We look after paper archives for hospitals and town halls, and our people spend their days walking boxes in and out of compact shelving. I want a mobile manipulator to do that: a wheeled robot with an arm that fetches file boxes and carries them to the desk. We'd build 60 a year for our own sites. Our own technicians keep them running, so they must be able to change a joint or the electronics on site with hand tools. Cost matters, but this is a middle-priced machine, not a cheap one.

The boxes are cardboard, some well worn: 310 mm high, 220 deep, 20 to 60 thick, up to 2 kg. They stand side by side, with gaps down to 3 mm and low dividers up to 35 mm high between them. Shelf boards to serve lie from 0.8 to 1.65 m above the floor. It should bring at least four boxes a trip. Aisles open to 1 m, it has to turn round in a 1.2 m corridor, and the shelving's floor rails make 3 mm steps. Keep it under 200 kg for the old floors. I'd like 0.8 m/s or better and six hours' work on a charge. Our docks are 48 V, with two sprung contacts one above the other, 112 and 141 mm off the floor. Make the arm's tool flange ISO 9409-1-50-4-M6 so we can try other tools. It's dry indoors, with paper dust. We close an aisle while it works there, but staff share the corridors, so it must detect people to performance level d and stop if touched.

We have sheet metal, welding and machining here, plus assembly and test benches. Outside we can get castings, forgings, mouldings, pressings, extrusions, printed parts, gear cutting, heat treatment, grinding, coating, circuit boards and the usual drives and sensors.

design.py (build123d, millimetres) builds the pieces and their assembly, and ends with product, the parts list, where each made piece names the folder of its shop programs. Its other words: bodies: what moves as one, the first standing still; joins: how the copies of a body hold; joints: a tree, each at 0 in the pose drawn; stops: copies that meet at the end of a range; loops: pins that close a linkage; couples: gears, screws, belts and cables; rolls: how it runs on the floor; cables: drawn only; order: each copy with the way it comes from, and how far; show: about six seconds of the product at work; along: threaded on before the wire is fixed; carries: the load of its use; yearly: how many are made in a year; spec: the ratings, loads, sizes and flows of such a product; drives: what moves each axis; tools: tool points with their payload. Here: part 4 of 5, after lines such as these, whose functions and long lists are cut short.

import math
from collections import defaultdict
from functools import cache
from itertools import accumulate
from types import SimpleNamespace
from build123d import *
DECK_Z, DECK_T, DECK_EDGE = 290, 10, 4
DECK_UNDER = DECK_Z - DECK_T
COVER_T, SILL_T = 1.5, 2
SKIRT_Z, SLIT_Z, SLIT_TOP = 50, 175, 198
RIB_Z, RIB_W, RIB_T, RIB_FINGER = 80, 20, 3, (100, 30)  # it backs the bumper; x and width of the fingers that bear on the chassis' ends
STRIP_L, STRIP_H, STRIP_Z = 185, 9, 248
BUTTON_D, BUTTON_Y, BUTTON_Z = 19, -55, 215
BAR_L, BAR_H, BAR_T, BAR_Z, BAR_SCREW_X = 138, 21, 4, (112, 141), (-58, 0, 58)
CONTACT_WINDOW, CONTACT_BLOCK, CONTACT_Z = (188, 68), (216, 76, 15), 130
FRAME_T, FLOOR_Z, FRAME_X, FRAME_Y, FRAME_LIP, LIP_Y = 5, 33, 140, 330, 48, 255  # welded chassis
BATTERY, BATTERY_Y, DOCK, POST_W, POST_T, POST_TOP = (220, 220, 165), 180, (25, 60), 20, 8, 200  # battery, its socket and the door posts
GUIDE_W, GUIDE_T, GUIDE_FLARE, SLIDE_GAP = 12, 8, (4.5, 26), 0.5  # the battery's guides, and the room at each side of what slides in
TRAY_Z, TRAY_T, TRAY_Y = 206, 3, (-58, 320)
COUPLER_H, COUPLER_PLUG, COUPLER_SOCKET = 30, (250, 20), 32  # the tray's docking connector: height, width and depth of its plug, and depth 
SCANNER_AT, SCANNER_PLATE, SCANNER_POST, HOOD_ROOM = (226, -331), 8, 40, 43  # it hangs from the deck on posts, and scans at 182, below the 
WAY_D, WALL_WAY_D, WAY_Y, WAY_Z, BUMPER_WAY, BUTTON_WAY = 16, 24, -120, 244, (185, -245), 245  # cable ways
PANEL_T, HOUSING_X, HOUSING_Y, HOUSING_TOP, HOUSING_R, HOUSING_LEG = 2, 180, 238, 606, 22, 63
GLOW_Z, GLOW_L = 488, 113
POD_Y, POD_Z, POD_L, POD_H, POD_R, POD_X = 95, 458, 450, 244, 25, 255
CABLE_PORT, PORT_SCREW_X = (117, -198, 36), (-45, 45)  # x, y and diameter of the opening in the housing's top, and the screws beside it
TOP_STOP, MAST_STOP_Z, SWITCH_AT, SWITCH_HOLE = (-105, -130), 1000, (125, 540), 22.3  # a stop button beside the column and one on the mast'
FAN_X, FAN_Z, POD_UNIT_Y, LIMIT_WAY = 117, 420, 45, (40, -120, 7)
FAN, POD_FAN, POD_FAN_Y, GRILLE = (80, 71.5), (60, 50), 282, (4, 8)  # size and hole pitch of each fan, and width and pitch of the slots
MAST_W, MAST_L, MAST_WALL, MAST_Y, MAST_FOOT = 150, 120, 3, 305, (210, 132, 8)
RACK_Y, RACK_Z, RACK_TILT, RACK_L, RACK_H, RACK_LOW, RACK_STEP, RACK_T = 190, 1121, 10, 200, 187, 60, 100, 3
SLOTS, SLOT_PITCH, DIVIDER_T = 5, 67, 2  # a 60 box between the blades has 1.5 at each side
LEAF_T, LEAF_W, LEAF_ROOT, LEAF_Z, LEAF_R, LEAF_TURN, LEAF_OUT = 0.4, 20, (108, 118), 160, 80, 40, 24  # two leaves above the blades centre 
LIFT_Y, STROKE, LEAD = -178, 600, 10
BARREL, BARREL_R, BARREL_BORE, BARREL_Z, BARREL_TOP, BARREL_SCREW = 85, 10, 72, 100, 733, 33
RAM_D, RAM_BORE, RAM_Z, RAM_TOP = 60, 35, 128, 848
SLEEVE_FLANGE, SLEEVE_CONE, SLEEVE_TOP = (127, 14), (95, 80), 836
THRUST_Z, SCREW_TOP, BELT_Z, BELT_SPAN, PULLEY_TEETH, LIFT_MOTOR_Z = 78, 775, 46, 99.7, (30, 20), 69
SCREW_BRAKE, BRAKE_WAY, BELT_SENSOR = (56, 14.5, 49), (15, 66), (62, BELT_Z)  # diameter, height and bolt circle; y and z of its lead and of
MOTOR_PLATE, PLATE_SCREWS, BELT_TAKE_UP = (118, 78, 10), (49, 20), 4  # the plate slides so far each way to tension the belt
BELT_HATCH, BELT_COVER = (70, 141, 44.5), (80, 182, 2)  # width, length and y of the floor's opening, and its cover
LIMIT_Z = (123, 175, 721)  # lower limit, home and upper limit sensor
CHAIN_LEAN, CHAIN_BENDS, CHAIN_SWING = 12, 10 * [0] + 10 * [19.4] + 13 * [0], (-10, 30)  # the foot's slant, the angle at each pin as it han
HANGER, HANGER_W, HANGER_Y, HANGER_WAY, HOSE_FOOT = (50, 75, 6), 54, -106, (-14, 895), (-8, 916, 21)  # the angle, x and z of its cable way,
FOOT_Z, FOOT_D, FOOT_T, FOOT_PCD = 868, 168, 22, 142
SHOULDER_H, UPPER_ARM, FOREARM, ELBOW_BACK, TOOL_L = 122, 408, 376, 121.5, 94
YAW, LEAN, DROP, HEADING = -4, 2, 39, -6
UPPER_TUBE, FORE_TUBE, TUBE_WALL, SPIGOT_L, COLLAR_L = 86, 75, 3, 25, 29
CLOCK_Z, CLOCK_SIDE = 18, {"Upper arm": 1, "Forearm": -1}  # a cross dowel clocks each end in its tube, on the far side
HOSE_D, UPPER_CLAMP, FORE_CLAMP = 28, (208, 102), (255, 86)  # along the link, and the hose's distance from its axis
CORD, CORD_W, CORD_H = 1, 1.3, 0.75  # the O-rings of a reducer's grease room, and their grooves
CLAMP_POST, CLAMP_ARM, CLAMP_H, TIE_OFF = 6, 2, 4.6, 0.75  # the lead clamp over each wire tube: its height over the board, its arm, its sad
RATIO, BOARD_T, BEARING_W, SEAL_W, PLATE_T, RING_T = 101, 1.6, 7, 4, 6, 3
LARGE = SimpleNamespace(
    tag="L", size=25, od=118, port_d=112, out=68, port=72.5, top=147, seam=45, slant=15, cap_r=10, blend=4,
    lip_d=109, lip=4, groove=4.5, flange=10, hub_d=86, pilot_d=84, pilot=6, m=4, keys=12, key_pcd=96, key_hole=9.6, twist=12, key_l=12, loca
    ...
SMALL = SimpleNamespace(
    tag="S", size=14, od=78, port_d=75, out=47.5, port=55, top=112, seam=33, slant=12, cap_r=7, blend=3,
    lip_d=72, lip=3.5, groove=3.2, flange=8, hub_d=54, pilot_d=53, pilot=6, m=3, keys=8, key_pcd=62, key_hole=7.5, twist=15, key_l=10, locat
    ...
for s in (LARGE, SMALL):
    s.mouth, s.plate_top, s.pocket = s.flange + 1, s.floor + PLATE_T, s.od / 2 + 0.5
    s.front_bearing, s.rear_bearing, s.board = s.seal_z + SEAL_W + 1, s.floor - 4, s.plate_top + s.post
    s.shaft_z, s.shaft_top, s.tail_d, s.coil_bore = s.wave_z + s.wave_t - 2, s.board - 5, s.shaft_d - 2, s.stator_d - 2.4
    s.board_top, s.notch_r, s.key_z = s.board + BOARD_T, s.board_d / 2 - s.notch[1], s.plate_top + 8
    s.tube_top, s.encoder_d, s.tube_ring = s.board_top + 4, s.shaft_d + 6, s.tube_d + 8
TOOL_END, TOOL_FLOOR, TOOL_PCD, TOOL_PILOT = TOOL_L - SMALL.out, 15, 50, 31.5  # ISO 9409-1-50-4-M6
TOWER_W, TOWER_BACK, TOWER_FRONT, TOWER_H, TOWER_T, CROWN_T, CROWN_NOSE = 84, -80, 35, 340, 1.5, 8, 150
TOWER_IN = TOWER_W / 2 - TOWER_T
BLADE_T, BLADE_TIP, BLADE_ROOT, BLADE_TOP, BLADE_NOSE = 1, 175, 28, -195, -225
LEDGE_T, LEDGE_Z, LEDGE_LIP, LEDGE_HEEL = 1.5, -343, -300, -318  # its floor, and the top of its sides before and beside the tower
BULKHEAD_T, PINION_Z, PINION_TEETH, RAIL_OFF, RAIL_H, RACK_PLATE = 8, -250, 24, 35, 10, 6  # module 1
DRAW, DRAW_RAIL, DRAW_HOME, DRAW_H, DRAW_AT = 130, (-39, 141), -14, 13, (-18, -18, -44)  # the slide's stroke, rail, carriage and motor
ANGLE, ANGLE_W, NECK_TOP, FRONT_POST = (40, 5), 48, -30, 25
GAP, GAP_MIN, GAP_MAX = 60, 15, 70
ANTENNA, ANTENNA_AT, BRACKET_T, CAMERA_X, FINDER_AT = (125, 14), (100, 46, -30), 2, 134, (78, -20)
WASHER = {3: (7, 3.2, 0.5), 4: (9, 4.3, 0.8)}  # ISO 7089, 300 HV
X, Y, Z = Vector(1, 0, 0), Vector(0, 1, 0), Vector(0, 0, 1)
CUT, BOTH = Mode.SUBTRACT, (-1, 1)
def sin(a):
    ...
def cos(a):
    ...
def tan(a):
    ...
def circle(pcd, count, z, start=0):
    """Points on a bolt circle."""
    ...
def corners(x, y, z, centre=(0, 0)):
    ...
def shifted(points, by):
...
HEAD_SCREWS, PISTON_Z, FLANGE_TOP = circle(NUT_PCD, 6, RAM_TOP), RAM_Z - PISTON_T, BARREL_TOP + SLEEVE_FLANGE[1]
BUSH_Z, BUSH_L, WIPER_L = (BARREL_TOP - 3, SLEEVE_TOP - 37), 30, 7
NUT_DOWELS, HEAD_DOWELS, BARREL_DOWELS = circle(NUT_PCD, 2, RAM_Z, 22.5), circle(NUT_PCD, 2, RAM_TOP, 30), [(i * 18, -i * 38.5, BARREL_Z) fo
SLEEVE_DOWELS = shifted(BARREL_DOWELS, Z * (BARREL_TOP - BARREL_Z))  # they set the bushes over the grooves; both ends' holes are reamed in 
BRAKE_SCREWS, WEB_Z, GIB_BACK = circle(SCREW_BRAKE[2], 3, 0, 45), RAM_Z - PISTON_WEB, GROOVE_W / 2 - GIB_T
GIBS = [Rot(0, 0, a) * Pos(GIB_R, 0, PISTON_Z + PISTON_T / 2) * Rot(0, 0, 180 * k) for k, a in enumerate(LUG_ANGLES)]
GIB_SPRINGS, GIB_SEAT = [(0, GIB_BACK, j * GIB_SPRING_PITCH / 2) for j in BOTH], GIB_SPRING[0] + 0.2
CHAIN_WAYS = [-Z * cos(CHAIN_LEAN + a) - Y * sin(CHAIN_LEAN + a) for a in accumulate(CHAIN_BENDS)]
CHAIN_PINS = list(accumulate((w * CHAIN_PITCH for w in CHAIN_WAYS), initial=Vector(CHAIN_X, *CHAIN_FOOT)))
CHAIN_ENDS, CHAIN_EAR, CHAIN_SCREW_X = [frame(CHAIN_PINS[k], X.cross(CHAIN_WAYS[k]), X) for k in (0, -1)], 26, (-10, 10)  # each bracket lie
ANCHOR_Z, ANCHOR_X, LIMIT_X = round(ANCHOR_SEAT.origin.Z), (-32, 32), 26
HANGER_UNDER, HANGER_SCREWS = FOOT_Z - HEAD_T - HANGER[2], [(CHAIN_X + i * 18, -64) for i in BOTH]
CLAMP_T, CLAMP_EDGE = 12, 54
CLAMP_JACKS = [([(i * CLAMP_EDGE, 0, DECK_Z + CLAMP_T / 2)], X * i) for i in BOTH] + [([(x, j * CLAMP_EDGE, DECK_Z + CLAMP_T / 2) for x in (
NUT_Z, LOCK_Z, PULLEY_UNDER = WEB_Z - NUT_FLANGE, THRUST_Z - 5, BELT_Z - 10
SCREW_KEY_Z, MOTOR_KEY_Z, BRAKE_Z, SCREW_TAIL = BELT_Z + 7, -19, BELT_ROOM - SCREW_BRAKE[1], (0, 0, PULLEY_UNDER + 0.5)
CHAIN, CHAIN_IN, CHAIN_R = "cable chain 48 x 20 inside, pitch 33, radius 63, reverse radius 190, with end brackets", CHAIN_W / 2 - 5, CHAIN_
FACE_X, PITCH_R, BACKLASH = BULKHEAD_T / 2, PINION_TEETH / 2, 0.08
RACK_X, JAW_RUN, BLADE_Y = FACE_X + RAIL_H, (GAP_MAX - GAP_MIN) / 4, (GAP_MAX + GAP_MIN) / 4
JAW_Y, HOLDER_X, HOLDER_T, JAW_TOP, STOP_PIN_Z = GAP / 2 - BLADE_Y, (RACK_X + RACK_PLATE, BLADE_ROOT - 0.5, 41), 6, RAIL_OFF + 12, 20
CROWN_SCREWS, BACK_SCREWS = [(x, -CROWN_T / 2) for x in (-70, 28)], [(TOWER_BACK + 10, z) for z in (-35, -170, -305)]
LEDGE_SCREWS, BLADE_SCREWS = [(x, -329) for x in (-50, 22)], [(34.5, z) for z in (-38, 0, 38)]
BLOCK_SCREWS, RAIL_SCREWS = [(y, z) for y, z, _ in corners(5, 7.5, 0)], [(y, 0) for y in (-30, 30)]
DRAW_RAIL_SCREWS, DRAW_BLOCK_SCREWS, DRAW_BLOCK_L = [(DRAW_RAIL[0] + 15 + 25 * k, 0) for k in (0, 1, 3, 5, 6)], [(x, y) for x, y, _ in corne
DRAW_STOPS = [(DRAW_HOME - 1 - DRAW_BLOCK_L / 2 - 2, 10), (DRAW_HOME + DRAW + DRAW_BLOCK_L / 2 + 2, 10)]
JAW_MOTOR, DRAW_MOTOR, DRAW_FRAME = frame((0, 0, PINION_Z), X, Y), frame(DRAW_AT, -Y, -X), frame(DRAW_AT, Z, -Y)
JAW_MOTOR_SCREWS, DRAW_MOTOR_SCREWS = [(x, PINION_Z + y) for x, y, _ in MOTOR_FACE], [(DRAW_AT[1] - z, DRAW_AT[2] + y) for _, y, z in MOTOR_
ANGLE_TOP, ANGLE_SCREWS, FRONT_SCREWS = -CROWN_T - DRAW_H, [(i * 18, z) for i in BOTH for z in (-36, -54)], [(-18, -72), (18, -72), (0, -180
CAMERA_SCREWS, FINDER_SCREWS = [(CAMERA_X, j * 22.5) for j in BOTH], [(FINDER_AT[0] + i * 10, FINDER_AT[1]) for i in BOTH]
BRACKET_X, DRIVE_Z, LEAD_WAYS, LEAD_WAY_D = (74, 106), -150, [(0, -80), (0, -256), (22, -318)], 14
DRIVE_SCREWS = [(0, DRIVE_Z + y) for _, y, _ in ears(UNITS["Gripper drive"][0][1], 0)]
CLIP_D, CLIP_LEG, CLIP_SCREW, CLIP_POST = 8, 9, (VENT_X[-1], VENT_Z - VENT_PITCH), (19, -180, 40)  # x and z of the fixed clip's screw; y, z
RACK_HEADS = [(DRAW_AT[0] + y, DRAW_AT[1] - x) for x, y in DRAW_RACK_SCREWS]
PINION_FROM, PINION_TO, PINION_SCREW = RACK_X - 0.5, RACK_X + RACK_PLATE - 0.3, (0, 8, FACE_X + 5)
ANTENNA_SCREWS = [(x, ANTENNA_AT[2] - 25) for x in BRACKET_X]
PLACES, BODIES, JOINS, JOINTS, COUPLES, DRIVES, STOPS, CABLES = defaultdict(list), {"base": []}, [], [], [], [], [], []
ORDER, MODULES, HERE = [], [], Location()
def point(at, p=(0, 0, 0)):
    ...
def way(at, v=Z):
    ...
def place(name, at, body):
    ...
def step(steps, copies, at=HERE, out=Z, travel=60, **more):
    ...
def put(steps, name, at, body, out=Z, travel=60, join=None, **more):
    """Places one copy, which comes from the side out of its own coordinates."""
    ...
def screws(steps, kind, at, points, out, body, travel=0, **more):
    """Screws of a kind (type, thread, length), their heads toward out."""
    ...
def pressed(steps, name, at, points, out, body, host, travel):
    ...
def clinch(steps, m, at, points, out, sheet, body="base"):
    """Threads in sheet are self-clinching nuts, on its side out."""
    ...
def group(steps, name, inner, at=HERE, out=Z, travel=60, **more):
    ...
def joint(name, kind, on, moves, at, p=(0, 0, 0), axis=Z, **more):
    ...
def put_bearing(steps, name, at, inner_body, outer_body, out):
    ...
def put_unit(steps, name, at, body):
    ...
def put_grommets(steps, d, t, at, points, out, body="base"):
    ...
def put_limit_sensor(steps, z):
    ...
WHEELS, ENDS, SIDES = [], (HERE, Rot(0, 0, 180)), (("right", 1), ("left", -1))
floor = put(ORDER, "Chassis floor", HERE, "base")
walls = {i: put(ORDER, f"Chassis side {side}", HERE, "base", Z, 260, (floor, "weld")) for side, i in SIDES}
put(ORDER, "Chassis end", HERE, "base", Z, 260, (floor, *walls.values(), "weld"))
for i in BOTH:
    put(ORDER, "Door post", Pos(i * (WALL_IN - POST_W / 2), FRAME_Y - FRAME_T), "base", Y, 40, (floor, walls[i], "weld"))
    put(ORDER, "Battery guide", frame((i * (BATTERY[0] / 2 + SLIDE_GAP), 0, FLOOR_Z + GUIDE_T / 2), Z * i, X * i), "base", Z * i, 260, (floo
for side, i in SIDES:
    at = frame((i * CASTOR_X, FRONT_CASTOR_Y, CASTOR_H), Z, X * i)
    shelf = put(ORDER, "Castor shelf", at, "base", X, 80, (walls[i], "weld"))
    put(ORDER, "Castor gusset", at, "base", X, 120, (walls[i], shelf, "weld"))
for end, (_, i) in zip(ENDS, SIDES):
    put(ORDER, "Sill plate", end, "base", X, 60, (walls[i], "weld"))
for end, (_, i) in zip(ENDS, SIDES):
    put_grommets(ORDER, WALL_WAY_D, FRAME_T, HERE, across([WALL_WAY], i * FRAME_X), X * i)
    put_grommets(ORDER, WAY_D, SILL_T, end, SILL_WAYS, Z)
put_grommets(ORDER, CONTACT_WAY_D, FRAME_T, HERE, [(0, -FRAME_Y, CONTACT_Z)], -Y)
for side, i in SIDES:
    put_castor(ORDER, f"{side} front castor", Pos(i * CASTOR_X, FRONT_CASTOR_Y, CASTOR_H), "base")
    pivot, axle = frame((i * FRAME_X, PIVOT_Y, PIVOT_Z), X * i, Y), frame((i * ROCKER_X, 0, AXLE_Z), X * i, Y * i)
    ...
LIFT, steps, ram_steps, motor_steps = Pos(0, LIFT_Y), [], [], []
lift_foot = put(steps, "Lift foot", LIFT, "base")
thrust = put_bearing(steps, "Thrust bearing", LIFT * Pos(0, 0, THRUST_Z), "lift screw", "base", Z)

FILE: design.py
put(steps, "Thrust cap", LIFT, "base")
screws(steps, ("Sunk screw", 4, 12), LIFT, CAP_SCREWS, Z, "base")  # crosswise to 1.2 N m, with thread lock
lower_buffer = put(steps, "Lower buffer", LIFT * Pos(0, 0, CAP_Z), "base", join=(lift_foot, "glue"))
step(ram_steps, ball_screw := [place("Ball screw", LIFT * Rot(0, 0, 180), "lift screw"), place("Ball nut", LIFT, "ram")])
piston = put(ram_steps, "Piston", LIFT, "ram", Z, 700)
put(ram_steps, "Piston magnet", LIFT * Pos(0, 31, RAM_Z - 10), "ram", join=(piston, "glue"))
put(ram_steps, "Screw steady", LIFT, "lift screw")
put(ram_steps, "Steady washer", LIFT * Pos(0, 0, SCREW_END), "lift screw")
screws(ram_steps, ("Button screw", 8, 16), LIFT, [(0, 0, SCREW_END + 2)], Z, "lift screw")
ram = put(inner := [], "Ram", LIFT, "ram")
pressed(inner, dowel(5, 16), LIFT, shifted(NUT_DOWELS, Z * 10.5), -Z, "ram", ram, 20)
pressed(inner, dowel(6, 14), LIFT, shifted(HEAD_DOWELS, Z * -8), Z, "ram", ram, 20)
group(ram_steps, "ram tube", inner, LIFT, Z, 700)
screws(ram_steps, ("Cap screw", 6, 30), LIFT, shifted(NUT_SCREWS, Z * NUT_Z), -Z, "ram")
for k, gib in enumerate(GIBS):
    for p in GIB_SPRINGS * (k % 2):
        put(ram_steps, "Gib spring", LIFT * gib * frame(p, -Y), "ram", -Z, 12)
    put(ram_steps, "Gib", LIFT * gib, "ram", Y, 12)
group(steps, "ram", ram_steps, LIFT, Z, 100)
put(steps, "Lock nut", LIFT * Pos(0, 0, LOCK_Z), "lift screw", -Z)
barrel = put(inner := [], "Lift barrel", LIFT, "base")
for points, out in ((BARREL_DOWELS, -Z), (SLEEVE_DOWELS, Z)):
    pressed(inner, dowel(4, 16), LIFT, shifted(points, out * -8), out, "base", barrel, 20)
group(steps, "barrel", inner, LIFT, Z, 780)
screws(steps, ("Cap screw", 6, 40), LIFT, shifted(BARREL_SCREWS, Z * BELT_ROOM), -Z, "base")
for z in LIMIT_Z[:2]:
    put_limit_sensor(steps, z)
put(steps, key("screw"), LIFT * Rot(0, 0, 180) * Pos(6, 0, SCREW_KEY_Z), "lift screw", X, 10, (ball_screw[0], "press"))
step(steps, [place("Screw brake", LIFT, "base"), place("Screw brake disc", LIFT * Rot(0, 0, 180), "lift screw")], LIFT, -Z)
screws(steps, ("Cap screw", 3, 20), LIFT, shifted(BRAKE_SCREWS, Z * BRAKE_Z), -Z, "base")
screw_pulley = put(steps, "Screw pulley", LIFT * frame((0, 0, BELT_Z), -Z, -X), "lift screw")
put(steps, "Pulley washer", LIFT * Pos(0, 0, PULLEY_UNDER - 2), "lift screw", -Z)
screws(steps, ("Button screw", 4, 12), LIFT, [(0, 0, PULLEY_UNDER - 2)], -Z, "lift screw")
put(steps, "Belt sensor", at := LIFT * frame((60, *BELT_SENSOR), X), "base", Z, 40)
put(steps, "Sensor nut", at, "base", Z, 20)
MOTOR = LIFT * Pos(0, BELT_SPAN, LIFT_MOTOR_Z)
step(motor_steps, lift_motor := [place("Lift motor", MOTOR, "base"), place("Lift motor shaft", MOTOR, "lift motor")])
put(motor_steps, key("motor"), MOTOR * Pos(7, 0, MOTOR_KEY_Z), "lift motor", X, 10, (lift_motor[1], "press"))
motor_pulley = put(motor_steps, "Motor pulley", at := LIFT * Pos(0, BELT_SPAN, BELT_Z), "lift motor", -Z)
screws(motor_steps, ("Set screw", 4, 8), at, [(0, 15, 14)], Y, "lift motor")
put(motor_steps, "Motor plate", MOTOR, "base", -Z)
screws(motor_steps, ("Cap screw", 5, 14), MOTOR, shifted(MOTOR_SCREWS, Z * 7), Z, "base")
group(steps, "lift motor", motor_steps, LIFT, Z, 800)
screws(steps, ("Cap screw", 6, 20), MOTOR, corners(*PLATE_SCREWS, 0), Z, "base")
steps.append({"put": [belt := place("Lift belt", LIFT, "base")], "in_place": "wound"})
group(ORDER, "lift", steps, LIFT, Z, 300)
screws(ORDER, ("Button screw", 8, 20), HERE, level(LIFT_FEET, FLOOR_Z - FRAME_T), -Z, "base")
put(ORDER, "Belt cover", HERE, "base", -Z, 20)
screws(ORDER, ("Button screw", 5, 8), HERE, level(BELT_COVER_SCREWS, FLOOR_Z - FRAME_T - BELT_COVER[2]), -Z, "base")
JOINS += [[thrust[0], ball_screw[0], "press"], [thrust[1], lift_foot, "press"]]  # light fits; the lock nut and the cap clamp the rings
joint("lift", "slide", "base", "ram", LIFT, (0, 0, RAM_TOP), range=[-1, STROKE - 1])
joint("lift screw", "hinge", "base", "lift screw", LIFT, (0, 0, THRUST_Z))
joint("lift motor", "hinge", "base", "lift motor", MOTOR)
COUPLES += [{"follows": "lift screw", "drive": "lift", "ratio": -360 / LEAD, "between": ball_screw, "unit": True},
            {"follows": "lift motor", "drive": "lift screw", "between": [motor_pulley, screw_pulley], "belt": belt}]
DRIVES.append({"joint": "lift", "by": lift_motor, "rated": 1000, "peak": 3000, "speed": 150, "brake": True})

# battery, and the sockets that it and the tray slide onto
put(ORDER, "Battery socket", HERE, "base", Z, 260)
screws(ORDER, ("Button screw", 5, 12), HERE, level(DOCK_SCREWS, FLOOR_Z - FRAME_T), -Z, "base")
put(ORDER, "Battery", HERE, "base", Y, 280)
screws(ORDER, ("Hex screw", 5, 8), HERE, level(BATTERY_FEET, FLOOR_Z + 3), Z, "base")
put(ORDER, "Tray socket", HERE, "base", Z, 100)
for i in BOTH:
    screws(ORDER, ("Button screw", 5, 12), HERE, across(SOCKET_SCREWS, i * FRAME_X), X * i, "base")


def panel_nuts(steps, end, z, sheet):
    for i in BOTH:
        clinch(steps, 3, end, [(i * (HALF_W - COVER_T), -PANEL_SCREW_Y, z)], X * -i, sheet)


def put_skirt(name, end):
    """Sill and rib are stitch-welded to the skirt."""
    skirt = put(steps := [], name, end, "base")
    panel_nuts(steps, end, PANEL_SCREW_Z[0], skirt)
    put(steps, "Sill", end, "base", join=(skirt, "weld"))
    put(steps, "Skirt rib", end, "base", -Z, join=(skirt, "weld"))
    if end is HERE:
        put(steps, "Contact block", end, "base", Y)
        screws(steps, ("Button screw", 4, 12), end, upright(CONTACT_SCREWS, -HALF_L), -Y, "base")
        for z in BAR_Z:
            put(steps, "Contact bar", frame((0, COVER_T - HALF_L, z), -Y, X), "base")
        y, outer, studs = COVER_T - HALF_L, [p for p in BAR_SCREWS if p[0]], [(0, z) for z in BAR_Z]
        for length, points in ((25, outer), (30, studs)):
            screws(steps, ("Sunk screw", 5, length), end, upright(points, y - BAR_T), -Y, "base")
        screws(steps, ("Nut", 5), end, upright(outer, y + CONTACT_BLOCK[2]), Y, "base", 15)
        for part, height in (("Contact sleeve", CONTACT_BLOCK[2]), ("Ring terminal", 1), ("Spring washer M5", 0.5)):  # each middle screw clamps bar, sleeve and terminal, and no plastic
            step(steps, [place(part, frame(p, Y, X), "base") for p in upright(studs, y)], end, Y, 35)
            y += height
        screws(steps, ("Nut", 5), end, upright(studs, y), Y, "base", 15)
    put(steps, "Bumper", end, "base", -Y, 420, (skirt, "glue"))
    group(ORDER, name, steps, end, -Y, 420)
    screws(ORDER, ("Hex screw", 5, 8), end, level(SILL_SCREWS, SLIT_Z), Z, "base")  # a spanner reaches them through the scanners' slit
    screws(ORDER, ("Cap screw", 5, 8), end, level(RIB_SCREWS, RIB_Z), -Z, "base")  # a key reaches them under the skirt's edge


def put_band(end):
    """Its tabs come in between the scanner and its plate, and it is lifted to the deck."""
    band = put(steps := [], "Upper band", end, "base")
    panel_nuts(steps, end, PANEL_SCREW_Z[1], band)
    put(steps, "Status light", end * frame((0, COVER_T - HALF_L, STRIP_Z), -Y, X), "base", -Z, 20, (band, "glue"))
    ORDER.extend([{"group": band, "steps": steps}, {"put": ["@" + band], "path": [[0, 0, -20], way(end, Y * -420)]}])
    screws(ORDER, ("Button screw", 3, 6), end, level(BAND_TABS, DECK_UNDER - COVER_T), -Z, "base", 100)  # from below the band's edge


# deck with the scanners
put(steps := [], "Deck", HERE, "base")
put_grommets(steps, MAST_HOLE_D, DECK_T, HERE, [(0, MAST_Y, DECK_Z)], Z)
for end in ENDS:
    at, drop = end * SCANNER, SCANNER_PLATE + SCANNER_POST
    put(inner := [], "Scanner", at * Pos(0, 0, drop), "base")
    step(inner, [place("Scanner post", at * frame(p, -Z), "base") for p in level(SCANNER_SCREWS, drop)], at, -Z, 20)
    put(inner, "Scanner plate", at, "base", -Z)
    screws(inner, ("Sunk screw", 5, 16), at, level(SCANNER_SCREWS, 0), -Z, "base")
    group(steps, f"scanner {len(PLACES['Scanner'])}", inner, at)
    screws(steps, ("Cap screw", 3, 12), at, level(SCANNER_EARS, SCANNER_PLATE), Z, "base")
step(steps, [place("Deck plug", Pos(p), "base") for p in level(EYES, DECK_Z)], HERE, Z, 15)
group(ORDER, "deck", steps, HERE, Z, 650)
screws(ORDER, ("Sunk screw", 5, 16), HERE, level(DECK_SCREWS, DECK_Z), Z, "base")

# The controls are wired on the bench, and dock under the finished deck. With the side panels and the rear skirt, band and door off, the fuses are at hand,
# and tray and battery slide out with no lead to undo.
sheet = put(steps := [], "Electronics tray", HERE, "base")
clinch(steps, 4, HERE, [p for name, x, y in ON_TRAY for p in shifted(ears(UNITS[name][0][1], TRAY_Z - TRAY_T), (x, y, 0))], -Z, sheet)
for i in BOTH:
    clinch(steps, 5, HERE, across(TRAY_SCREWS, i * (TRAY_X - TRAY_T)), X * -i, sheet)
for name, x, y in ON_TRAY:
    put_unit(steps, name, Pos(x, y, TRAY_Z), "base")
put(steps, "Tray plug", HERE, "base")
screws(steps, ("Button screw", 5, 10), HERE, level(PLUG_SCREWS, TRAY_Z - TRAY_T), -Z, "base")
group(ORDER, "electronics", steps, HERE, Y, 480)
for i in BOTH:
    screws(ORDER, ("Button screw", 5, 10), HERE, across(TRAY_SCREWS, i * FRAME_X), X * i, "base")
put(ORDER, "Battery door", ENDS[1], "base", -Y)
screws(ORDER, ("Cap screw", 6, 12), HERE, upright(DOOR_SCREWS, FRAME_Y), Y, "base")

# bands, skirts and side panels
for end in ENDS:
    put_band(end)
for name, end in zip(("Front skirt", "Rear skirt"), ENDS):
    put_skirt(name, end)
for k, end in enumerate(ENDS):
    panel = put(steps := [], "Side panel", end, "base")
    put(steps, "Status light", end * frame((HALF_W, 0, STRIP_Z), X, Y), "base", -Z, 20, (panel, "glue"))
    put(steps, "Push button", at := end * frame((HALF_W + COVER_T, BUTTON_Y, BUTTON_Z), X, Y), "base")
    put(steps, "Button nut", at * Pos(0, 0, -COVER_T - 3), "base", -Z)
    group(ORDER, f"side panel {k + 1}", steps, end, X)
    screws(ORDER, ("Button screw", 3, 6), end, across(PANEL_SCREWS, HALF_W + COVER_T), X, "base")
put(ORDER, "Column clamp", LIFT, "base", Z, 600)
screws(ORDER, ("Cap screw", 8, 20), HERE, shifted(CLAMP_SCREWS, Z * CLAMP_T), Z, "base")
for points, out in CLAMP_JACKS:
    screws(ORDER, ("Set screw", 6, 12), LIFT, shifted(points, out * (BARREL / 2 + 12 - CLAMP_EDGE)), out, "base")

# housing
put_unit(ORDER, "Arm controller", Pos(0, CONTROLLER_Y, DECK_Z), "base")
front, back_steps = put(steps := [], "Housing front", HERE, "base"), []
rear = put(back_steps, "Housing back", ENDS[1], "base")
for i in BOTH:
    clinch(steps, 4, HERE, across(FRONT_ROW, i * (HOUSING_X - PANEL_T)), X * -i, front)
    clinch(back_steps, 4, HERE, across(BACK_ROW, i * (HOUSING_X - PANEL_T)), X * -i, rear)
put(back_steps, "Radio antenna", frame((-FAN_X, HOUSING_Y, FAN_Z), Y), "base", join=(rear, "glue"))
for name in ("Front panel", "Plinth panel"):
    put(steps, name, HERE, "base", -Y, join=(front, "glue"))
for i in BOTH:
    put(steps, "Work light", frame((i * GLOW_X, -HOUSING_Y, GLOW_Z), -Y, (i * sin(GLOW_LEAN), 0, cos(GLOW_LEAN))), "base", join=(front, "glue"))
group(ORDER, "housing front", steps, HERE, -Y, 120)
group(ORDER, "housing back", back_steps, HERE, Y, 120)
for end in ENDS:
    screws(ORDER, ("Button screw", 5, 10), end, level(HOUSING_FEET, DECK_Z + PANEL_T), Z, "base", 330)
put(ORDER, "Fan", frame((FAN_X, HOUSING_Y - PANEL_T, FAN_Z), -Y, X), "base", Y, 250)
screws(ORDER, ("Button screw", 4, 10), ENDS[1], upright(FAN_SCREWS, -HOUSING_Y), -Y, "base")
for i, knob, contacts in ((1, "Main switch", "Main contacts"), (-1, "Release key", "Release contacts")):
    put(ORDER, knob, at := frame((i * SWITCH_AT[0], HOUSING_Y, SWITCH_AT[1]), Y, X), "base")
    ORDER.append({"put": [place(contacts, at, "base")], "path": [[0, -20, 0], [0, 0, 100]]})
sheet = put(steps := [], "Housing top", HERE, "base")
for i in BOTH:
    clinch(steps, 4, HERE, across(TOP_ROW, i * (HOUSING_X - PANEL_T)), X * -i, sheet)
put(steps, "Cable entry", Pos(*CABLE_PORT[:2], HOUSING_TOP), "base", -Z)
screws(steps, ("Button screw", 4, 8), HERE, level(PORT_SCREWS, HOUSING_TOP), Z, "base")
put_grommets(steps, LIMIT_WAY[2], PANEL_T, HERE, level([LIMIT_WAY[:2]], HOUSING_TOP), Z)
put(steps, "Stop button", at := Pos(*TOP_STOP, HOUSING_TOP), "base")
put(steps, "Stop contacts", at, "base", -Z)
group(ORDER, "housing top", steps, HERE, Z, 320)
for (side, i), unit in zip(SIDES, ("Vision computer", "Radio and switch")):
    panel = put(steps := [], "Housing side", Pos(i * (HOUSING_X + PANEL_T / 2) - PANEL_T / 2, 0), "base")
    sheet = put(steps, "Pod wall", pod := frame((0, POD_Y, POD_Z), Z, X * i), "base", X, 80, (panel, "weld"))
    clinch(steps, 4, HERE, [(i * HOUSING_X, POD_UNIT_Y + y, POD_Z) for _, y, _ in ears(UNITS[unit][0][1], 0)], X * -i, panel)
    for j in BOTH:
        clinch(steps, 4, pod, level(LID_SCREWS, j * (POD_TOP - PANEL_T)), Z * -j, sheet)
    put_grommets(steps, POD_WAY_D, PANEL_T, HERE, across([POD_WAY], i * HOUSING_X), X * -i)
    put_unit(steps, unit, frame((i * SIDE_X, POD_UNIT_Y, POD_Z), X * i, Z * -i), "base")
    if i > 0:  # the radio's 12 W need no fan
        put(steps, "Pod fan", frame((SIDE_X, POD_FAN_Y, POD_Z), X, Y), "base")
        screws(steps, ("Button screw", 4, 10), HERE, across(POD_FAN_SCREWS, HOUSING_X), -X, "base")
    put(steps, "Pod lid", pod, "base", X)
    for j in BOTH:
        screws(steps, ("Button screw", 4, 6), pod, level(LID_SCREWS, j * (POD_TOP + PANEL_T)), Z * j, "base")
    group(ORDER, side + " pod", steps, pod, X, 140)
    screws(ORDER, ("Button screw", 4, 6), HERE, across(FRONT_ROW + BACK_ROW + TOP_ROW, i * SIDE_X), X * i, "base")

# mast and rack: TIG welds
RACK = Pos(0, RACK_Y, RACK_Z) * Rot(-RACK_TILT, 0, 0)
mast_foot = put(steps := [], "Mast foot", HERE, "base")
put(steps, "Mast", HERE, "base", join=(mast_foot, "weld"))
put_grommets(steps, MAST_WAY_D, MAST_WALL, HERE, [MAST_WAY], -Y)
put(steps, "Stop button", at := frame((0, MAST_BACK, MAST_STOP_Z), Y, X), "base")
steps.append({"put": [place("Stop contacts", at * Pos(0, 0, PANEL_T - MAST_WALL), "base")], "path": [[0, -20, 0], [0, 0, 160]]})
group(ORDER, "mast", steps, HERE, Y, 180)
screws(ORDER, ("Cap screw", 8, 16), HERE, shifted(MAST_SCREWS, Z * MAST_FOOT[2]), Z, "base")
tray = put(steps := [], "Rack tray", RACK, "base")
for x in DIVIDER_X:
    put(steps, "Divider", RACK * Pos(x, 0), "base", Z, 200, (tray, "weld"))
sheet = put(steps, "Rack bracket", HERE, "base", -Z, join=(tray, "weld"))
for y, out in ((MAST_FRONT, Y), (MAST_BACK, -Y)):
    clinch(steps, 5, HERE, shifted(mast_screws(y), out * (2 * MAST_WALL + SLIDE_GAP)), out, sheet)
for x, t, sides in [(x, DIVIDER_T, BOTH) for x in DIVIDER_X] + [(i * (RACK_W - RACK_T) / 2, RACK_T, [-i]) for i in BOTH]:
    for i in sides:
        put(steps, "Slot leaf", RACK * frame((x + i * t / 2, 0, LEAF_Z), Z * i, X * i), "base", Z * i, 60)
    step(steps, [place(rivet(round(t + LEAF_T * len(sides), 1)), RACK * frame(p, X * i), "base") for p in across(LEAF_RIVETS, x + i * (t / 2 + LEAF_T))], RACK, X * i, 10)
for x, y in SLOT_SENSORS:
    put(steps, "Slot sensor", RACK * Pos(x, y), "base", -Z, 20, (tray, "glue"))
group(ORDER, "rack", steps, HERE, Z, 80)
for y, out in ((MAST_FRONT, -Y), (MAST_BACK, Y)):
    screws(ORDER, ("Button screw", 5, 10), HERE, mast_screws(y), out, "base")

# top of the lift
sleeve = put(steps := [], "Guide sleeve", LIFT, "base")
for z, out in zip(BUSH_Z, (-Z, Z)):
    put(steps, "Ram bush", LIFT * Pos(0, 0, z), "base", out, 50, (sleeve, "press"))
put(steps, "Ram wiper", LIFT * Pos(0, 0, SLEEVE_TOP - WIPER_L), "base", join=(sleeve, "press"))
upper_buffer = put(steps, "Upper buffer", LIFT * Pos(0, 0, RAM_Z + STROKE - 1), "base", -Z, join=(sleeve, "glue"))
group(ORDER, "sleeve", steps, LIFT, Z, 140)
screws(ORDER, ("Cap screw", 6, 25), LIFT, shifted(BARREL_SCREWS, Z * FLANGE_TOP), Z, "base")
STOPS += [{"joint": "lift", "at": -1, "between": [piston, lower_buffer]}, {"joint": "lift", "at": STROKE - 1, "between": [piston, upper_buffer]}]
put_limit_sensor(ORDER, LIMIT_Z[2])
put(ORDER, "Chain anchor", LIFT, "base", -Y)
screws(ORDER, ("Cap screw", 4, 20), LIFT, [(x, -BARREL / 2 - 14, ANCHOR_Z) for x in ANCHOR_X], -Y, "base")
head = put(steps := [], "Lift head", LIFT, "ram")
pressed(steps, dowel(6, 14), LIFT, [(FOOT_PCD / 2, 0, FOOT_Z - 8)], Z, "ram", head, 20)
put(steps, "Chain hanger", LIFT, "ram", -Z)
screws(steps, ("Button screw", 5, 16), LIFT, level(HANGER_SCREWS, HANGER_UNDER), -Z, "ram")
put(steps, "Foot hose holder", LIFT * frame((HOSE_FOOT[0], HANGER_Y, HOSE_FOOT[1]), -Y, Z), "ram")
group(ORDER, "lift head", steps)
screws(ORDER, ("Cap screw", 6, 25), LIFT, shifted(HEAD_SCREWS, Z * (FOOT_Z - 7 - RAM_TOP)), Z, "ram")

# the cable chain and its two brackets
LINKS = [frame(p, X.cross(w), X) for p, w in zip(CHAIN_PINS, CHAIN_WAYS)]
for name, at, body, j, length in zip(("Chain foot", "Chain head"), CHAIN_ENDS, ("base", "ram"), BOTH, (10, 8)):
    put(ORDER, name, at, body, Z * j)
    screws(ORDER, ("Button screw", 4, length), at, [(x, j * CHAIN_EAR, -j * (CHAIN_R - 3)) for x in CHAIN_SCREW_X], Z * j, body, 40)
links = [place("Chain link", at, f"chain {k + 1}") for k, at in enumerate(LINKS)]
ORDER += [{"put": links[k::2], "in_place": "opened"} for k in (0, 1)]
for k, (at, bend) in enumerate(zip(LINKS, CHAIN_BENDS)):
    joint(f"chain {k + 1}", "hinge", f"chain {k}" if k else "base", f"chain {k + 1}", at, axis=-X, range=[a - bend for a in CHAIN_SWING], limp=True)
LOOPS = [{"between": [f"chain {len(LINKS)}", "ram"], "at": point(CHAIN_ENDS[1]), "axis": [1, 0, 0]}]

# the arm's frames: ASIDE is the direction of J2, J3 and J4, and OUT points along J5
ASIDE, OUT = Vector(sin(YAW), cos(YAW), 0), Vector(-cos(YAW), sin(YAW), 0)
RISE, REACH = Z * cos(LEAN) + OUT * sin(LEAN), OUT * cos(DROP) - Z * sin(DROP)
P1 = Vector(0, LIFT_Y, FOOT_Z + SHOULDER_H)
P2 = P1 + ASIDE * (LARGE.port + LARGE.out)
P3 = P2 + RISE * UPPER_ARM
P4 = P3 - ASIDE * ELBOW_BACK + REACH * FOREARM
P5 = P4 + ASIDE * (SMALL.port + SMALL.out)
P6 = P5 + OUT * (SMALL.port + SMALL.out)
FOOT, ELBOW, TOOL = LIFT * Pos(0, 0, FOOT_Z), frame(P3 - ASIDE * LARGE.out, -ASIDE, REACH), frame(P6 - Z * TOOL_L, Z, (sin(HEADING), cos(HEADING), 0))
J1, J2, J3 = frame(P1 - Z * LARGE.out, Z, ASIDE), frame(P2 - ASIDE * LARGE.out, ASIDE, RISE), frame(P3 - ASIDE * LARGE.out, ASIDE, -RISE)
J4, J5, J6 = frame(P4 + ASIDE * SMALL.out, -ASIDE, -REACH), frame(P5 + OUT * SMALL.out, -OUT, -ASIDE), frame(P6 - Z * SMALL.out, Z, -OUT)

def start_screws(steps, s, port, body):
    """Each stays in its port with a hardened washer under its head. An open-ended torque wrench sets M4 to 3 N m and M3 to 1.3: 120 MPa on the lip, and a grip of 390 or 95 N m."""
    step(steps, [place(washer(s.m), port * Pos(p), body) for p in key_points(s, s.lip)], port, Z, 10)
    screws(steps, ("Hex screw", s.m, s.key_l), port, key_points(s, s.lip + WASHER[s.m][2]), Z, body)


def module(name, s, at, flange, case, output, case_moves, zero):
    """One joint module, built aside. at is its housing's frame and flange that of its output; zero is the joint's angle as drawn."""
    t, rotor, steps, shaft_steps, front_steps, board_steps = " " + s.tag, name + " rotor", [], [], [], []
    MODULES.append((s, at, flange, case, output))
    housing = put(steps, "Joint housing" + t, at, case)
    step(steps, stator := [place("Stator" + t, at, case), place("Windings" + t, at, case)], at, -Z, 80)
    shaft = put(shaft_steps, "Motor shaft" + t, at, rotor)
    magnets = put(shaft_steps, "Rotor" + t, at, rotor, -Z, 60, (shaft, "glue"))
    # both bearings are pressed on by their inner rings; the flanges then slide over them
    a, b = (put_bearing(shaft_steps, "Rotor bearing" + t, at * Pos(0, 0, z), rotor, case, out) for z, out in ((s.front_bearing, -Z), (s.rear_bearing, Z)))
    front = put(front_steps, "Front flange" + t, at, case)
    put(front_steps, "Shaft seal" + t, at * Pos(0, 0, s.seal_z), case, -Z, 20, (front, "press"))
    group(shaft_steps, name + " front flange", front_steps, at, -Z, 40)
    wave = put(shaft_steps, "Wave generator" + t, at, rotor, -Z, 20)
    screws(shaft_steps, ("Cap screw", s.wave_m, s.wave_l), at, circle(s.wave_pcd, 4, s.wave_z), -Z, rotor)
    group(steps, name + " shaft", shaft_steps, at, -Z, s.shaft_top)
    put(steps, o_ring(s.gear_seal), at * Pos(0, 0, s.gear - CORD_H / 2), case, -Z, 60)
    step(steps, gear := [place("Flexspline" + t, at, case), place("Circular spline" + t, flange, output)], at, -Z, 50)
    screws(steps, ("Cap screw", s.m, s.ring_l), at, ring_points(s, s.gear - s.ring_t), -Z, case)
    rear = put(steps, "Rear flange" + t, at, case, Z, 70)
    screws(steps, ("Cap screw", s.m, s.rear_l), at, rear_points(s, s.plate_top), Z, case)
    put(steps, o_ring(s.spline_d), flange * Pos(0, 0, s.flange + CORD_H / 2), output, -Z, 20)
    put(steps, "Output flange" + t, flange, output, -Z, 20)
    screws(steps, ("Cap screw", s.m, s.output_l), flange, output_points(s, 2), -Z, output)
    put(steps, o_ring(s.tube_d), flange * Pos(0, 0, s.web + CORD_H / 2), output, -Z, 20)
    tube = put(steps, "Wire tube" + t, flange, output, -Z, s.top)
    screws(steps, ("Cap screw", 2.5, 6), flange, circle(s.tube_pcd, 3, s.web - 2.5), -Z, output)
    put(steps, "Tube seal" + t, at * Pos(0, 0, s.shaft_top - RING_T), rotor, Z, 30, (shaft, "press"))
    put(steps, key("brake"), at * Pos(s.tail_d / 2, 0, s.key_z), rotor, X, 6, (shaft, "press"))
    step(steps, [place("Brake" + t, at, case), place("Brake disc" + t, at, rotor)], at, Z, 60)
    screws(steps, ("Cap screw", 3, s.brake_h + 4), at, brake_points(s, s.plate_top + s.brake_h - 3), Z, case)
    screws(steps, ("Set screw", 3, 4), at, [Vector(brake_screw(s)) - X * 0.685], -X, rotor)
    put(steps, "Motor encoder ring" + t, at * Pos(0, 0, s.shaft_top - RING_T), rotor, Z, 40, (shaft, "glue"))
    step(steps, [place(standoff(s.post), at * Pos(p), case) for p in post_points(s, s.plate_top)], at, Z, 60)
    board = put(board_steps, "Drive board" + t, at * Pos(0, 0, s.board), case)
    put(board_steps, "Encoder reader", at * frame((0, s.encoder_d / 2 + 0.3, s.board), -Z, Y), case, Z, 20, (board, "solder"))
    put(board_steps, "Encoder reader", at * frame((0, s.tube_ring / 2 + 0.3, s.board_top), Z, Y), case, Z, 20, (board, "solder"))
    group(steps, name + " board", board_steps, at, Z, 40)
    put(steps, "Output encoder ring" + t, flange * Pos(0, 0, s.tube_top - RING_T), output, Z, 20, (tube, "glue"))
    for z, out in ((s.tube_top, Z), (s.web - 2.5, -Z)):
        put(steps, "Tube liner" + t, flange * frame((0, 0, z), out), output, Z, 20, (tube, "press"))
    posts, saddle = post_points(s, s.board_top), s.board_top + CLAMP_POST
    step(steps, [place(standoff(length), at * Pos(p), case) for p, length in zip(posts, (s.cap_post, CLAMP_POST, s.cap_post))], at, Z, 30)
    clamp = put(steps, "Lead clamp" + t, at * Pos(0, 0, saddle), case, Z, 30)
    put(steps, standoff(s.cap_post - CLAMP_POST - CLAMP_ARM), at * Pos(*posts[1][:2], saddle + CLAMP_ARM), case, Z, 30)
    JOINS.append([place("Lead tie" + t, at * Pos(-TIE_OFF, 0, saddle + CLAMP_H / 2), case), clamp, "tie"])
    start_screws(steps, s, at * port_frame(s), case)
    JOINS.extend([[stator[0], housing, "glue"], [a[0], shaft, "press"], [b[0], shaft, "press"], [a[1], front, "glue"], [b[1], rear, "glue"]])
    joint(name, "hinge", *((output, case) if case_moves else (case, output)), at, range=[-175 - zero, 175 - zero])  # the controller narrows this where the hose, mast or housing is in the way
    joint(rotor, "hinge", case, rotor, at, (0, 0, s.stack_z))
    COUPLES.append({"follows": rotor, "drive": name, "ratio": -RATIO if case_moves else RATIO, "between": [wave, gear[not case_moves]], "unit": True})
    # rated is the reducer's at 2,000 rpm, and the brake holds 202 or 50 N m. J2 passes it with a 2 kg box beyond 690 mm, and J4 while it draws one in: seconds of each cycle
    DRIVES.append({"joint": name, "by": [stator[0], magnets], "rated": s.rated, "peak": s.peak, "speed": s.speed, "brake": True})
    return steps


def couple(name, steps, s, port, body, side):
    """Twists a group onto a keyhole coupling, from the flange's side (1) or the port's (-1), and locks it with the locating screw."""
    group(ORDER, name, steps, port, Z * side, 60, turn={"at": point(port), "axis": way(port), "angle": -side * s.twist})
    screws(ORDER, ("Set screw", 3, s.locator), port, [(s.pilot_d / 2 - 3 + s.locator, 0, -s.pilot / 2)], X, body)


def seal(s, port, body, flange):
    ORDER.append({"put": [place("Gap ring " + s.tag, port, body)], "in_place": "opened"})
    ORDER.append({"put": [band := place("Seal band " + s.tag, port, body)], "in_place": "opened"})
    JOINS.append([band, flange, "press"])  # it holds by its stretch


def link(name, s, ends, start, body, clamp, d):
    """A tube with a keyhole end bonded into each mouth, and pinned while the glue is wet."""
    steps = []
    tube = put(steps, name + " tube", ends[0] * Pos(0, 0, start), body)
    put(steps, name + " clamp", clamp, body, Z, 300, (tube, "clamp"))
    put(steps, name + " hose holder", clamp * frame((d / 2 + 16, 0, 0), X, Z), body)
    for k, at in enumerate(ends if s is LARGE else ()):
        collar = put(inner := [], "Collar", at, body)
        grip = put(inner, "Collar ring", at * Pos(0, 0, COLLAR_GROOVE), body, Z, 10, (collar, "press"))
        group(steps, f"collar {k + 1}", inner, at, -Z)
        JOINS.append([grip, tube, "press"])
    for at in ends:
        put(steps, name + " end", at, body, -Z, 60, (tube, "glue"))
        pressed(steps, dowel(4, 6), at, [(0, CLOCK_SIDE[name] * (d / 2 - 6.1), start + CLOCK_Z)], Y * CLOCK_SIDE[name], body, tube, 10)
    return steps


PORTS = [at * port_frame(s) for at, s in zip((J1, J2, J3, J4, J5, J6), 3 * [LARGE] + 3 * [SMALL])]
ELBOW_IN, ELBOW_OUT = (ELBOW * at for at in ELBOW_PORTS)
CLAMPS = frame(P2 + RISE * UPPER_CLAMP[0], RISE, ASIDE.cross(RISE)), frame(P4 - REACH * (FOREARM - FORE_CLAMP[0]), REACH, ASIDE.cross(REACH))
put(steps := [], "Arm foot", FOOT, "ram")
put(steps, "Foot socket", FOOT * frame(FOOT_CABLE, -Y), "ram")
group(ORDER, "arm foot", steps)
screws(ORDER, ("Cap screw", 8, 25), FOOT, circle(FOOT_PCD, 4, FOOT_T - 8, 45), Z, "ram")
start_screws(ORDER, LARGE, FOOT * FOOT_PORT, "ram")
couple("J1", module("J1", LARGE, J1, FOOT * FOOT_PORT, "shoulder", "ram", True, -YAW), LARGE, FOOT * FOOT_PORT, "ram", 1)
couple("J2", module("J2", LARGE, J2, PORTS[0], "upper arm", "shoulder", True, -LEAN), LARGE, PORTS[0], "shoulder", 1)
couple("upper arm", link("Upper arm", LARGE, PORTS[1:3], UPPER_END, "upper arm", CLAMPS[0], UPPER_TUBE), LARGE, PORTS[1], "upper arm", 1)
couple("J3", module("J3", LARGE, J3, ELBOW_IN, "upper arm", "forearm", False, LEAN - 90 - DROP), LARGE, PORTS[2], "upper arm", -1)
put(steps := [], "Elbow", ELBOW, "forearm")
start_screws(steps, LARGE, ELBOW_IN, "forearm")
start_screws(steps, SMALL, ELBOW_OUT, "forearm")
couple("elbow", steps, LARGE, ELBOW_IN, "forearm", -1)
couple("forearm", link("Forearm", SMALL, (ELBOW_OUT, PORTS[3]), FORE_END, "forearm", CLAMPS[1], FORE_TUBE), SMALL, ELBOW_OUT, "forearm", 1)
couple("J4", module("J4", SMALL, J4, PORTS[4], "forearm", "wrist 1", False, -DROP), SMALL, PORTS[3], "forearm", -1)
couple("J5", module("J5", SMALL, J5, PORTS[5], "wrist 1", "wrist 2", False, 90), SMALL, PORTS[4], "wrist 1", -1)
couple("J6", module("J6", SMALL, J6, TOOL * TOOL_PORT, "wrist 2", "tool", False, 0), SMALL, PORTS[5], "wrist 2", -1)
put(steps := [], "Tool end", TOOL, "tool")
step(steps, [place(standoff(6), TOOL * Pos(p), "tool") for p in TOOL_POSTS], TOOL)
put(steps, "Tool board", TOOL * Pos(0, 0, TOOL_FLOOR + 6), "tool")
screws(steps, ("Button screw", 3, 6), TOOL, shifted(TOOL_POSTS, Z * (6 + BOARD_T)), Z, "tool")
put(steps, "Tool socket", TOOL * frame(TOOL_SOCKET, -X), "tool")
start_screws(steps, SMALL, TOOL * TOOL_PORT, "tool")
couple("tool end", steps, SMALL, TOOL * TOOL_PORT, "tool", -1)
for k, (port, body) in enumerate(((FOOT * FOOT_PORT, "ram"), (PORTS[0], "shoulder"), (ELBOW_IN, "forearm"))):
    seal(LARGE, port, body, f"Output flange L-{k + 1}")
for k, (port, body) in enumerate(((PORTS[4], "wrist 1"), (PORTS[5], "wrist 2"), (TOOL * TOOL_PORT, "tool"))):
    seal(SMALL, port, body, f"Output flange S-{k + 1}")
for k, port in enumerate((ELBOW_OUT, PORTS[3])):
    seal(SMALL, port, "forearm", f"Forearm end-{k + 1}")
ORDER.append({"put": [f"Lead tie {tag}-{k}" for tag in "LS" for k in (1, 2, 3)], "in_place": "tied"})
for s, at, _, case, _ in MODULES:  # the leads are drawn through the coupled arm, connected on each board's top and tied; the caps go on last
    put(ORDER, "Joint cap " + s.tag, at, case, Z, 70)
    screws(ORDER, ("Button screw", 3, 8), at, post_points(s, s.board_top + s.cap_post + 3), Z, case, 70)

# gripper: the crown with its rail, then the slide, then the tower round it
crown = put(steps := [], "Gripper crown", TOOL, "tool")
pressed(steps, dowel(6, 14), TOOL, [(TOOL_PCD / 2, 0, -CROWN_T)], Z, "tool", crown, 20)
draw_stops = pressed(steps, dowel(4, 16), TOOL, level(DRAW_STOPS, 0), -Z, "tool", crown, 20)
step(steps, draw_guide := [place("Draw rail", TOOL, "tool"), place("Draw carriage", TOOL, "slide")], TOOL, -Z)
RUN_OUT = {draw_guide[1]: way(TOOL, X * 90)}
screws(steps, ("Cap screw", 3, 8), TOOL, level(DRAW_RAIL_SCREWS[:2], -CROWN_T - 3.5), -Z, "tool", aside=RUN_OUT)
screws(steps, ("Cap screw", 3, 8), TOOL, level(DRAW_RAIL_SCREWS[2:], -CROWN_T - 3.5), -Z, "tool")
draw_rack = put(steps, "Draw rack", TOOL * DRAW_FRAME, "tool", -Z)
screws(steps, ("Sunk screw", 3, 14), TOOL, level(RACK_HEADS, 0), Z, "tool")
put(steps, "Antenna bracket", TOOL, "tool", Y)
screws(steps, ("Button screw", 4, 10), TOOL, [(x, 27, BRACKET_T) for x in BRACKET_X], Z, "tool")
for name in ("Camera", "Rangefinder"):
    put(steps, name, TOOL, "tool")
screws(steps, ("Cap screw", 3, 12), TOOL, level(CAMERA_SCREWS + FINDER_SCREWS, -CROWN_T), -Z, "tool")
put(steps, "Antenna", TOOL, "tool", Y)
screws(steps, ("Button screw", 4, 8), TOOL, upright(ANTENNA_SCREWS, ANTENNA_AT[1] - BRACKET_T), -Y, "tool")
group(ORDER, "gripper crown", steps, TOOL, -Z)
screws(ORDER, ("Cap screw", 6, 12), TOOL, circle(TOOL_PCD, 4, 4 - CROWN_T, 45), -Z, "tool", aside=RUN_OUT)
put(ORDER, "Slide angle", TOOL, "slide", -Z)
screws(ORDER, ("Cap screw", 3, 8), TOOL, level(DRAW_BLOCK_SCREWS, ANGLE_TOP - ANGLE[1]), -Z, "slide")
bulkhead = put(steps := [], "Gripper bulkhead", TOOL, "slide")


def put_gearmotor(name, at, turned, points, driven, axis, travel, rated, speed):
    """A gearmotor behind the bulkhead, with its pinion; travel is the rack's, in millimetres."""
    body, shaft = driven + " pinion", TOOL * at * Rot(0, 0, turned)
    step(steps, motor := [place(name, TOOL * at, "slide"), place(name + " shaft", shaft, body)], TOOL, -X)
    screws(steps, ("Sunk screw", 3, 14), TOOL, across(points, FACE_X), X, "slide")
    pinion = put(steps, "Gripper pinion", shaft, body)
    screws(steps, ("Set screw", 3, 5), shaft, [Vector(PINION_SCREW) - Y * 0.5], Y, body)
    joint(driven, "hinge", "slide", body, shaft, axis=axis, range=[math.degrees(v / PITCH_R) for v in travel])
    DRIVES.append({"joint": driven, "by": motor, "rated": rated, "peak": 2 * rated, "speed": speed, "brake": True})
    return pinion


JAW_TRAVEL, DRAW_TRAVEL = [(g - GAP) / 2 for g in (GAP_MIN, GAP_MAX)], [-1, DRAW]
joint("slide", "slide", "tool", "slide", TOOL, (DRAW_HOME, 0, -CROWN_T - 4), X, range=DRAW_TRAVEL)
pinion = put_gearmotor("Draw motor", DRAW_MOTOR, 0, DRAW_MOTOR_SCREWS, "draw", Z, DRAW_TRAVEL, 0.5, 350)
COUPLES.append({"follows": "slide", "drive": "draw", "ratio": math.radians(PITCH_R), "between": [draw_rack, pinion]})
STOPS += [{"joint": "slide", "at": v, "between": [draw_guide[1], pin]} for v, pin in zip(DRAW_TRAVEL, draw_stops)]
pinion = put_gearmotor("Jaw motor", JAW_MOTOR, 90 - math.degrees(JAW_Y / PITCH_R), JAW_MOTOR_SCREWS, "jaws", -Z, JAW_TRAVEL, 1.2, 145)
JAWS = [(side + " jaw", i, TOOL * Pos(0, 0, PINION_Z + i * RAIL_OFF)) for side, i in (("left", 1), ("right", -1))]
for jaw, i, rail in JAWS:
    step(steps, [place("Jaw rail", rail, "slide"), place("Jaw carriage", rail * Pos(0, i * JAW_Y), jaw)], TOOL, X)
    screws(steps, ("Cap screw", 3, 8), rail, across(RAIL_SCREWS, FACE_X + 3), X, "slide")
    pin, = pressed(steps, dowel(5, 24), TOOL, [(-FACE_X, 0, PINION_Z + i * STOP_PIN_Z)], X, "slide", bulkhead, 30)
    rack = put(steps, "Jaw rack", TOOL * frame((0, i * JAW_Y, PINION_Z), Z * i, X), jaw, X)
    joint(jaw, "slide", "slide", jaw, rail, (RACK_X, 0, 0), Y * i, range=JAW_TRAVEL)
    COUPLES.append({"follows": jaw, "drive": "jaws", "ratio": math.radians(PITCH_R), "between": [rack, pinion]})
    STOPS += [{"joint": jaw, "at": v, "between": [rack, pin]} for v in JAW_TRAVEL]
for jaw, i, rail in JAWS:
    put(steps, "Blade holder", at := TOOL * frame((0, i * JAW_Y, PINION_Z), Z * i, X), jaw, Y, 80)
    screws(steps, ("Cap screw", 3, 12), rail * Pos(0, i * JAW_Y), across(BLOCK_SCREWS, HOLDER_X[1] - 4.3), X, jaw)
    put(steps, "Blade", TOOL * Pos(0, i * (GAP + BLADE_T) / 2), jaw, Y * i, 20)
    screws(steps, ("Button screw", 3, 6), at, upright(BLADE_SCREWS, BLADE_Y + BLADE_T), Y, jaw)
put(steps, standoff(CLIP_POST[2]), at := TOOL * frame((-FACE_X, *CLIP_POST[:2]), -X, Y), "slide", Z, 20)
put(steps, "Lead clip", SLIDE_CLIP := at * Pos(0, 0, CLIP_POST[2]), "slide", Z, 20)
screws(steps, ("Button screw", 3, 8), SLIDE_CLIP, [(0, 0, 2)], Z, "slide")
group(ORDER, "gripper slide", steps, TOOL, -Z)
screws(ORDER, ("Cap screw", 4, 12), TOOL, across(ANGLE_SCREWS, FACE_X + ANGLE[1]), X, "slide")
step(ORDER, [place(standoff(FRONT_POST), TOOL * frame(p, X), "slide") for p in across(FRONT_SCREWS, FACE_X)], TOOL, X, 20)
put(ORDER, "Gripper front", TOOL, "slide", X, 20)
screws(ORDER, ("Button screw", 3, 6), TOOL, across(FRONT_SCREWS, FACE_X + FRONT_POST + TOWER_T), X, "slide")
sheet = put(steps := [], "Gripper back", TOOL, "tool")
for j in BOTH:
    clinch(steps, 3, TOOL, upright(BACK_SCREWS, j * (TOWER_IN - TOWER_T)), Y * -j, sheet, "tool")
put_grommets(steps, LEAD_WAY_D, TOWER_T, TOOL, across(LEAD_WAYS, TOWER_BACK), -X, "tool")
put(steps, "Gripper drive", TOOL * frame((TOWER_BACK + TOWER_T, 0, DRIVE_Z), X, -Y), "tool")
screws(steps, ("Button screw", 4, 8), TOOL, across(DRIVE_SCREWS, TOWER_BACK), -X, "tool")
screws(steps, ("Nut", 4), TOOL, across(DRIVE_SCREWS, TOWER_BACK + TOWER_T + 2), X, "tool")
for j in BOTH:
    sheet = put(steps, "Gripper side", TOOL * Pos(0, j * (TOWER_IN + TOWER_T / 2) - TOWER_T / 2), "tool", Y * j)
    clinch(steps, 4, TOOL, upright(LEDGE_SCREWS, j * TOWER_IN), Y * -j, sheet, "tool")
    screws(steps, ("Button screw", 3, 6), TOOL, upright(BACK_SCREWS, j * TOWER_W / 2), Y * j, "tool")
put(steps, "Lead clip", TOWER_CLIP := TOOL * frame((CLIP_SCREW[0], TOWER_IN, CLIP_SCREW[1]), -Y, X), "tool", Z, 20)
screws(steps, ("Button screw", 3, 8), TOWER_CLIP, [(0, 0, -TOWER_T)], -Z, "tool")
screws(steps, ("Nut", 3), TOWER_CLIP, [(0, 0, 2)], Z, "tool", 10)
group(ORDER, "gripper tower", steps, TOOL, -X, 140)
put(ORDER, "Ledge", TOOL, "tool", -Z)
for j in BOTH:
    screws(ORDER, ("Button screw", 4, 8), TOOL, upright(CROWN_SCREWS, j * TOWER_W / 2), Y * j, "tool")
    screws(ORDER, ("Button screw", 4, 6), TOOL, upright(LEDGE_SCREWS, j * (TOWER_W / 2 + LEDGE_T)), Y * j, "tool")


# ---------------------------------------------------------------- cables
# A single run is one sheath with all of its cores, the return among them. Each ends in a keyed plug or a terminal that isn't drawn, and ties hold the runs every 150 mm
RED, BLUE, AMBER, SHEATH, CREAM = "red plastic", "blue plastic", "orange plastic", "black rubber", "white plastic"
DUCT_Z, RISER_Y, LOFT_Z, LANE_X = DECK_UNDER - 11, SOCKET_FRONT + 10, 545, FRAME_X + 22  # they run over the tray, up through the hatch, over the arm controller and outside the chassis' walls


def on(body, at, *points):
    return [(body, Vector(point(at, p))) for p in points]


def fixed(*points):
    return on("base", HERE, *points)


def straight(body, at, p=(0, 0, 0), along=Z):
    return [(body, Vector(point(at, p)), Vector(way(at, along)))]


def draped(points):
    """A free span: it runs smoothly through its points."""
    return [p if len(p) > 2 else (*p, ((p[1] - a[1]).normalized() + (b[1] - p[1]).normalized()).normalized()) for a, p, b in zip(points[:1] + points, points, points[1:] + points[-1:])]


def cable(d, finish, points):
    """A point without a direction is a corner, which the cable rounds to four diameters where there is room."""
    through, last = [], len(points) - 1
    for k, (body, p, *given) in enumerate(points):
        if given or k in (0, last):
            through.append((body, p, given[0] if given else (p - points[k - 1][1] if k else points[1][1] - p).normalized()))
            continue
        a, b = p - points[k - 1][1], points[k + 1][1] - p
        room = [v.length * (0.95 if n in (0, last) or len(points[n]) > 2 else 0.49) for v, n in ((a, k - 1), (b, k + 1))]
        reach = min(max(4 * d * tan(a.get_angle(b) / 2), 2 * d), *room)
        through += [(body, p - a.normalized() * reach, a.normalized()), (body, p + b.normalized() * reach, b.normalized())]
    CABLES.append({"d": d, "finish": finish, "through": [[body, [round(v, 2) for v in p], [round(v, 4) for v in w]] for body, p, w in through]})


def plug(name, aside=0, copy=0):
    """From a plug of a unit on the tray up to the duct."""
    (_, x, y), (_, length, h) = [unit for unit in ON_TRAY if unit[0] == name][copy], UNITS[name][0]
    return fixed((x + aside, y - length / 2 + 7, TRAY_Z + h), (x + aside, y - length / 2 + 7, DUCT_Z))


def to(*where):
    return plug(*where)[::-1]


def docked(d, finish, start, run):
    """A lead that leaves the tray: from its unit to the tray's plug, and on from the socket."""
    x = run[0][1].X
    cable(d, finish, start + fixed((x, PLUG_Y, DUCT_Z), (x, PLUG_Y, COUPLER_TOP)))
    cable(d, finish, run)


def riser(x, z=LOFT_Z):
    return fixed((x, RISER_Y, COUPLER_TOP), (x, RISER_Y, z))


def dropper(x, z, y=TRAY_Y[0] - 6):
    return fixed((x, y, TRAY_Z), (x, y, z))


def forward(x, y):
    return fixed((x, SOCKET_FRONT, TRAY_Z + COUPLER_H / 2), (x, y, TRAY_Z + COUPLER_H / 2))


def outside_wall(i, k):
    """The k-th of the six leads that pass a wall's grommet, as far as their lane."""
    y, z = WAY_Y + 5.5 * cos(60 * k), WAY_Z + 5.5 * sin(60 * k)
    return forward(i * (80 + 5 * k), y) + fixed((i * (WALL_IN - 8), y, z), (i * LANE_X, y, z))


def up_the_mast(x, z):
    y, under = TRAY_Y[0] - 6, DECK_UNDER - 4.5
    return fixed((x, y, COUPLER_TOP), (x, y, under), (x, MAST_Y + 8, under), (x, MAST_Y + 8, z))


def to_controller(x):
    _, length, h = UNITS["Arm controller"][0]
    return fixed((x, CONTROLLER_Y - length / 2 + 7, LOFT_Z), (x, CONTROLLER_Y - length / 2 + 7, DECK_Z + h))

def to_pod(i, up):
    y, z = POD_WAY
    return fixed((i * (SIDE_X - 40), y, z + up), (i * (SIDE_X + 26), y, z + up), (i * (SIDE_X + 26), POD_UNIT_Y - UNITS["Vision computer"][0][1] / 2, z + up))


# supply: single cores of 16 square millimetres as far as the drive fuses, 6 from the bars and to the arm controller
def to_switch(x):
    return fixed((x, CONTROLLER_Y, SWITCH_AT[1]), (x, HOUSING_Y - 64, SWITCH_AT[1]))


for finish, j, x, bar in zip((RED, SHEATH), BOTH, DOCK_TERMINAL_X, BAR_Z):
    y, z, stud = DOCK_SCREWS[0][1], FLOOR_Z + DOCK[1], COVER_T - HALF_L + CONTACT_BLOCK[2] + 2.8
    docked(8, finish, plug("Fuse block", 5 * j), dropper(x, 175) + fixed((x, y + 5, 175), (x, y + 5, z)))
    cable(5.5, finish, fixed((13.7, stud, bar), (34, stud, bar), (34, stud + 22, bar), (8, stud + 34, bar), (8, 35 - FRAME_Y, bar), (x, 70 - FRAME_Y, 160), (x, y - 6, 160), (x, y - 6, z)))
    docked(5.5, finish, plug("Drive fuses", 10 + 3 * j), riser(43 + 3 * j) + to_controller(43 + 3 * j))
for x, unit, aside in ((-13, "Fuse block", -12), (13, "Contactor", -16)):
    docked(8, RED, plug(unit, aside), riser(13 + x, SWITCH_AT[1]) + to_switch(SWITCH_AT[0] + x))
cable(8, RED, plug("Contactor", -4) + to("Drive fuses", 4))
cable(8, SHEATH, plug("Fuse block", 12) + to("Drive fuses", -12))
cable(4, RED, plug("Contactor", -10) + to("Fuse block"))
cable(6, RED, plug("Fuse block", -8) + to("Converter", 36))
cable(6, RED, plug("Converter", 10) + to("Control fuses", -12))
for k in range(3):
    cable(8, RED, plug("Drive fuses", 4 * k - 8) + to("Servo drive", 12, k))  # two cores of 2.5
    cable(4, BLUE, (plug("Servo drive", 28, k - 1) if k else plug("Navigation computer", -64)) + to("Servo drive", -28, k))
    cable(6, SHEATH, plug("Safety controller", 6 * k - 28) + to("Servo drive", 20, k))
for k, name in enumerate(("Navigation computer", "Safety controller")):
    cable(5, RED, plug("Control fuses", 6 + 6 * k) + to(name, 28))  # two cores of 0.75, as to the pods
cable(4, SHEATH, plug("Safety controller", -10) + to("Contactor", 19))
docked(4, SHEATH, plug("Safety controller", -4), riser(34) + to_controller(34))
cable(4, BLUE, plug("Navigation computer", 66) + to("Inertial sensor"))
cable(4, BLUE, plug("Navigation computer", 60) + to("Safety controller", 2))
docked(5, BLUE, plug("Navigation computer", 54), riser(-44, POD_WAY[1] + 7) + to_pod(-1, 7))
cable(5, BLUE, to_controller(-60)[::-1] + to_pod(-1, 0))
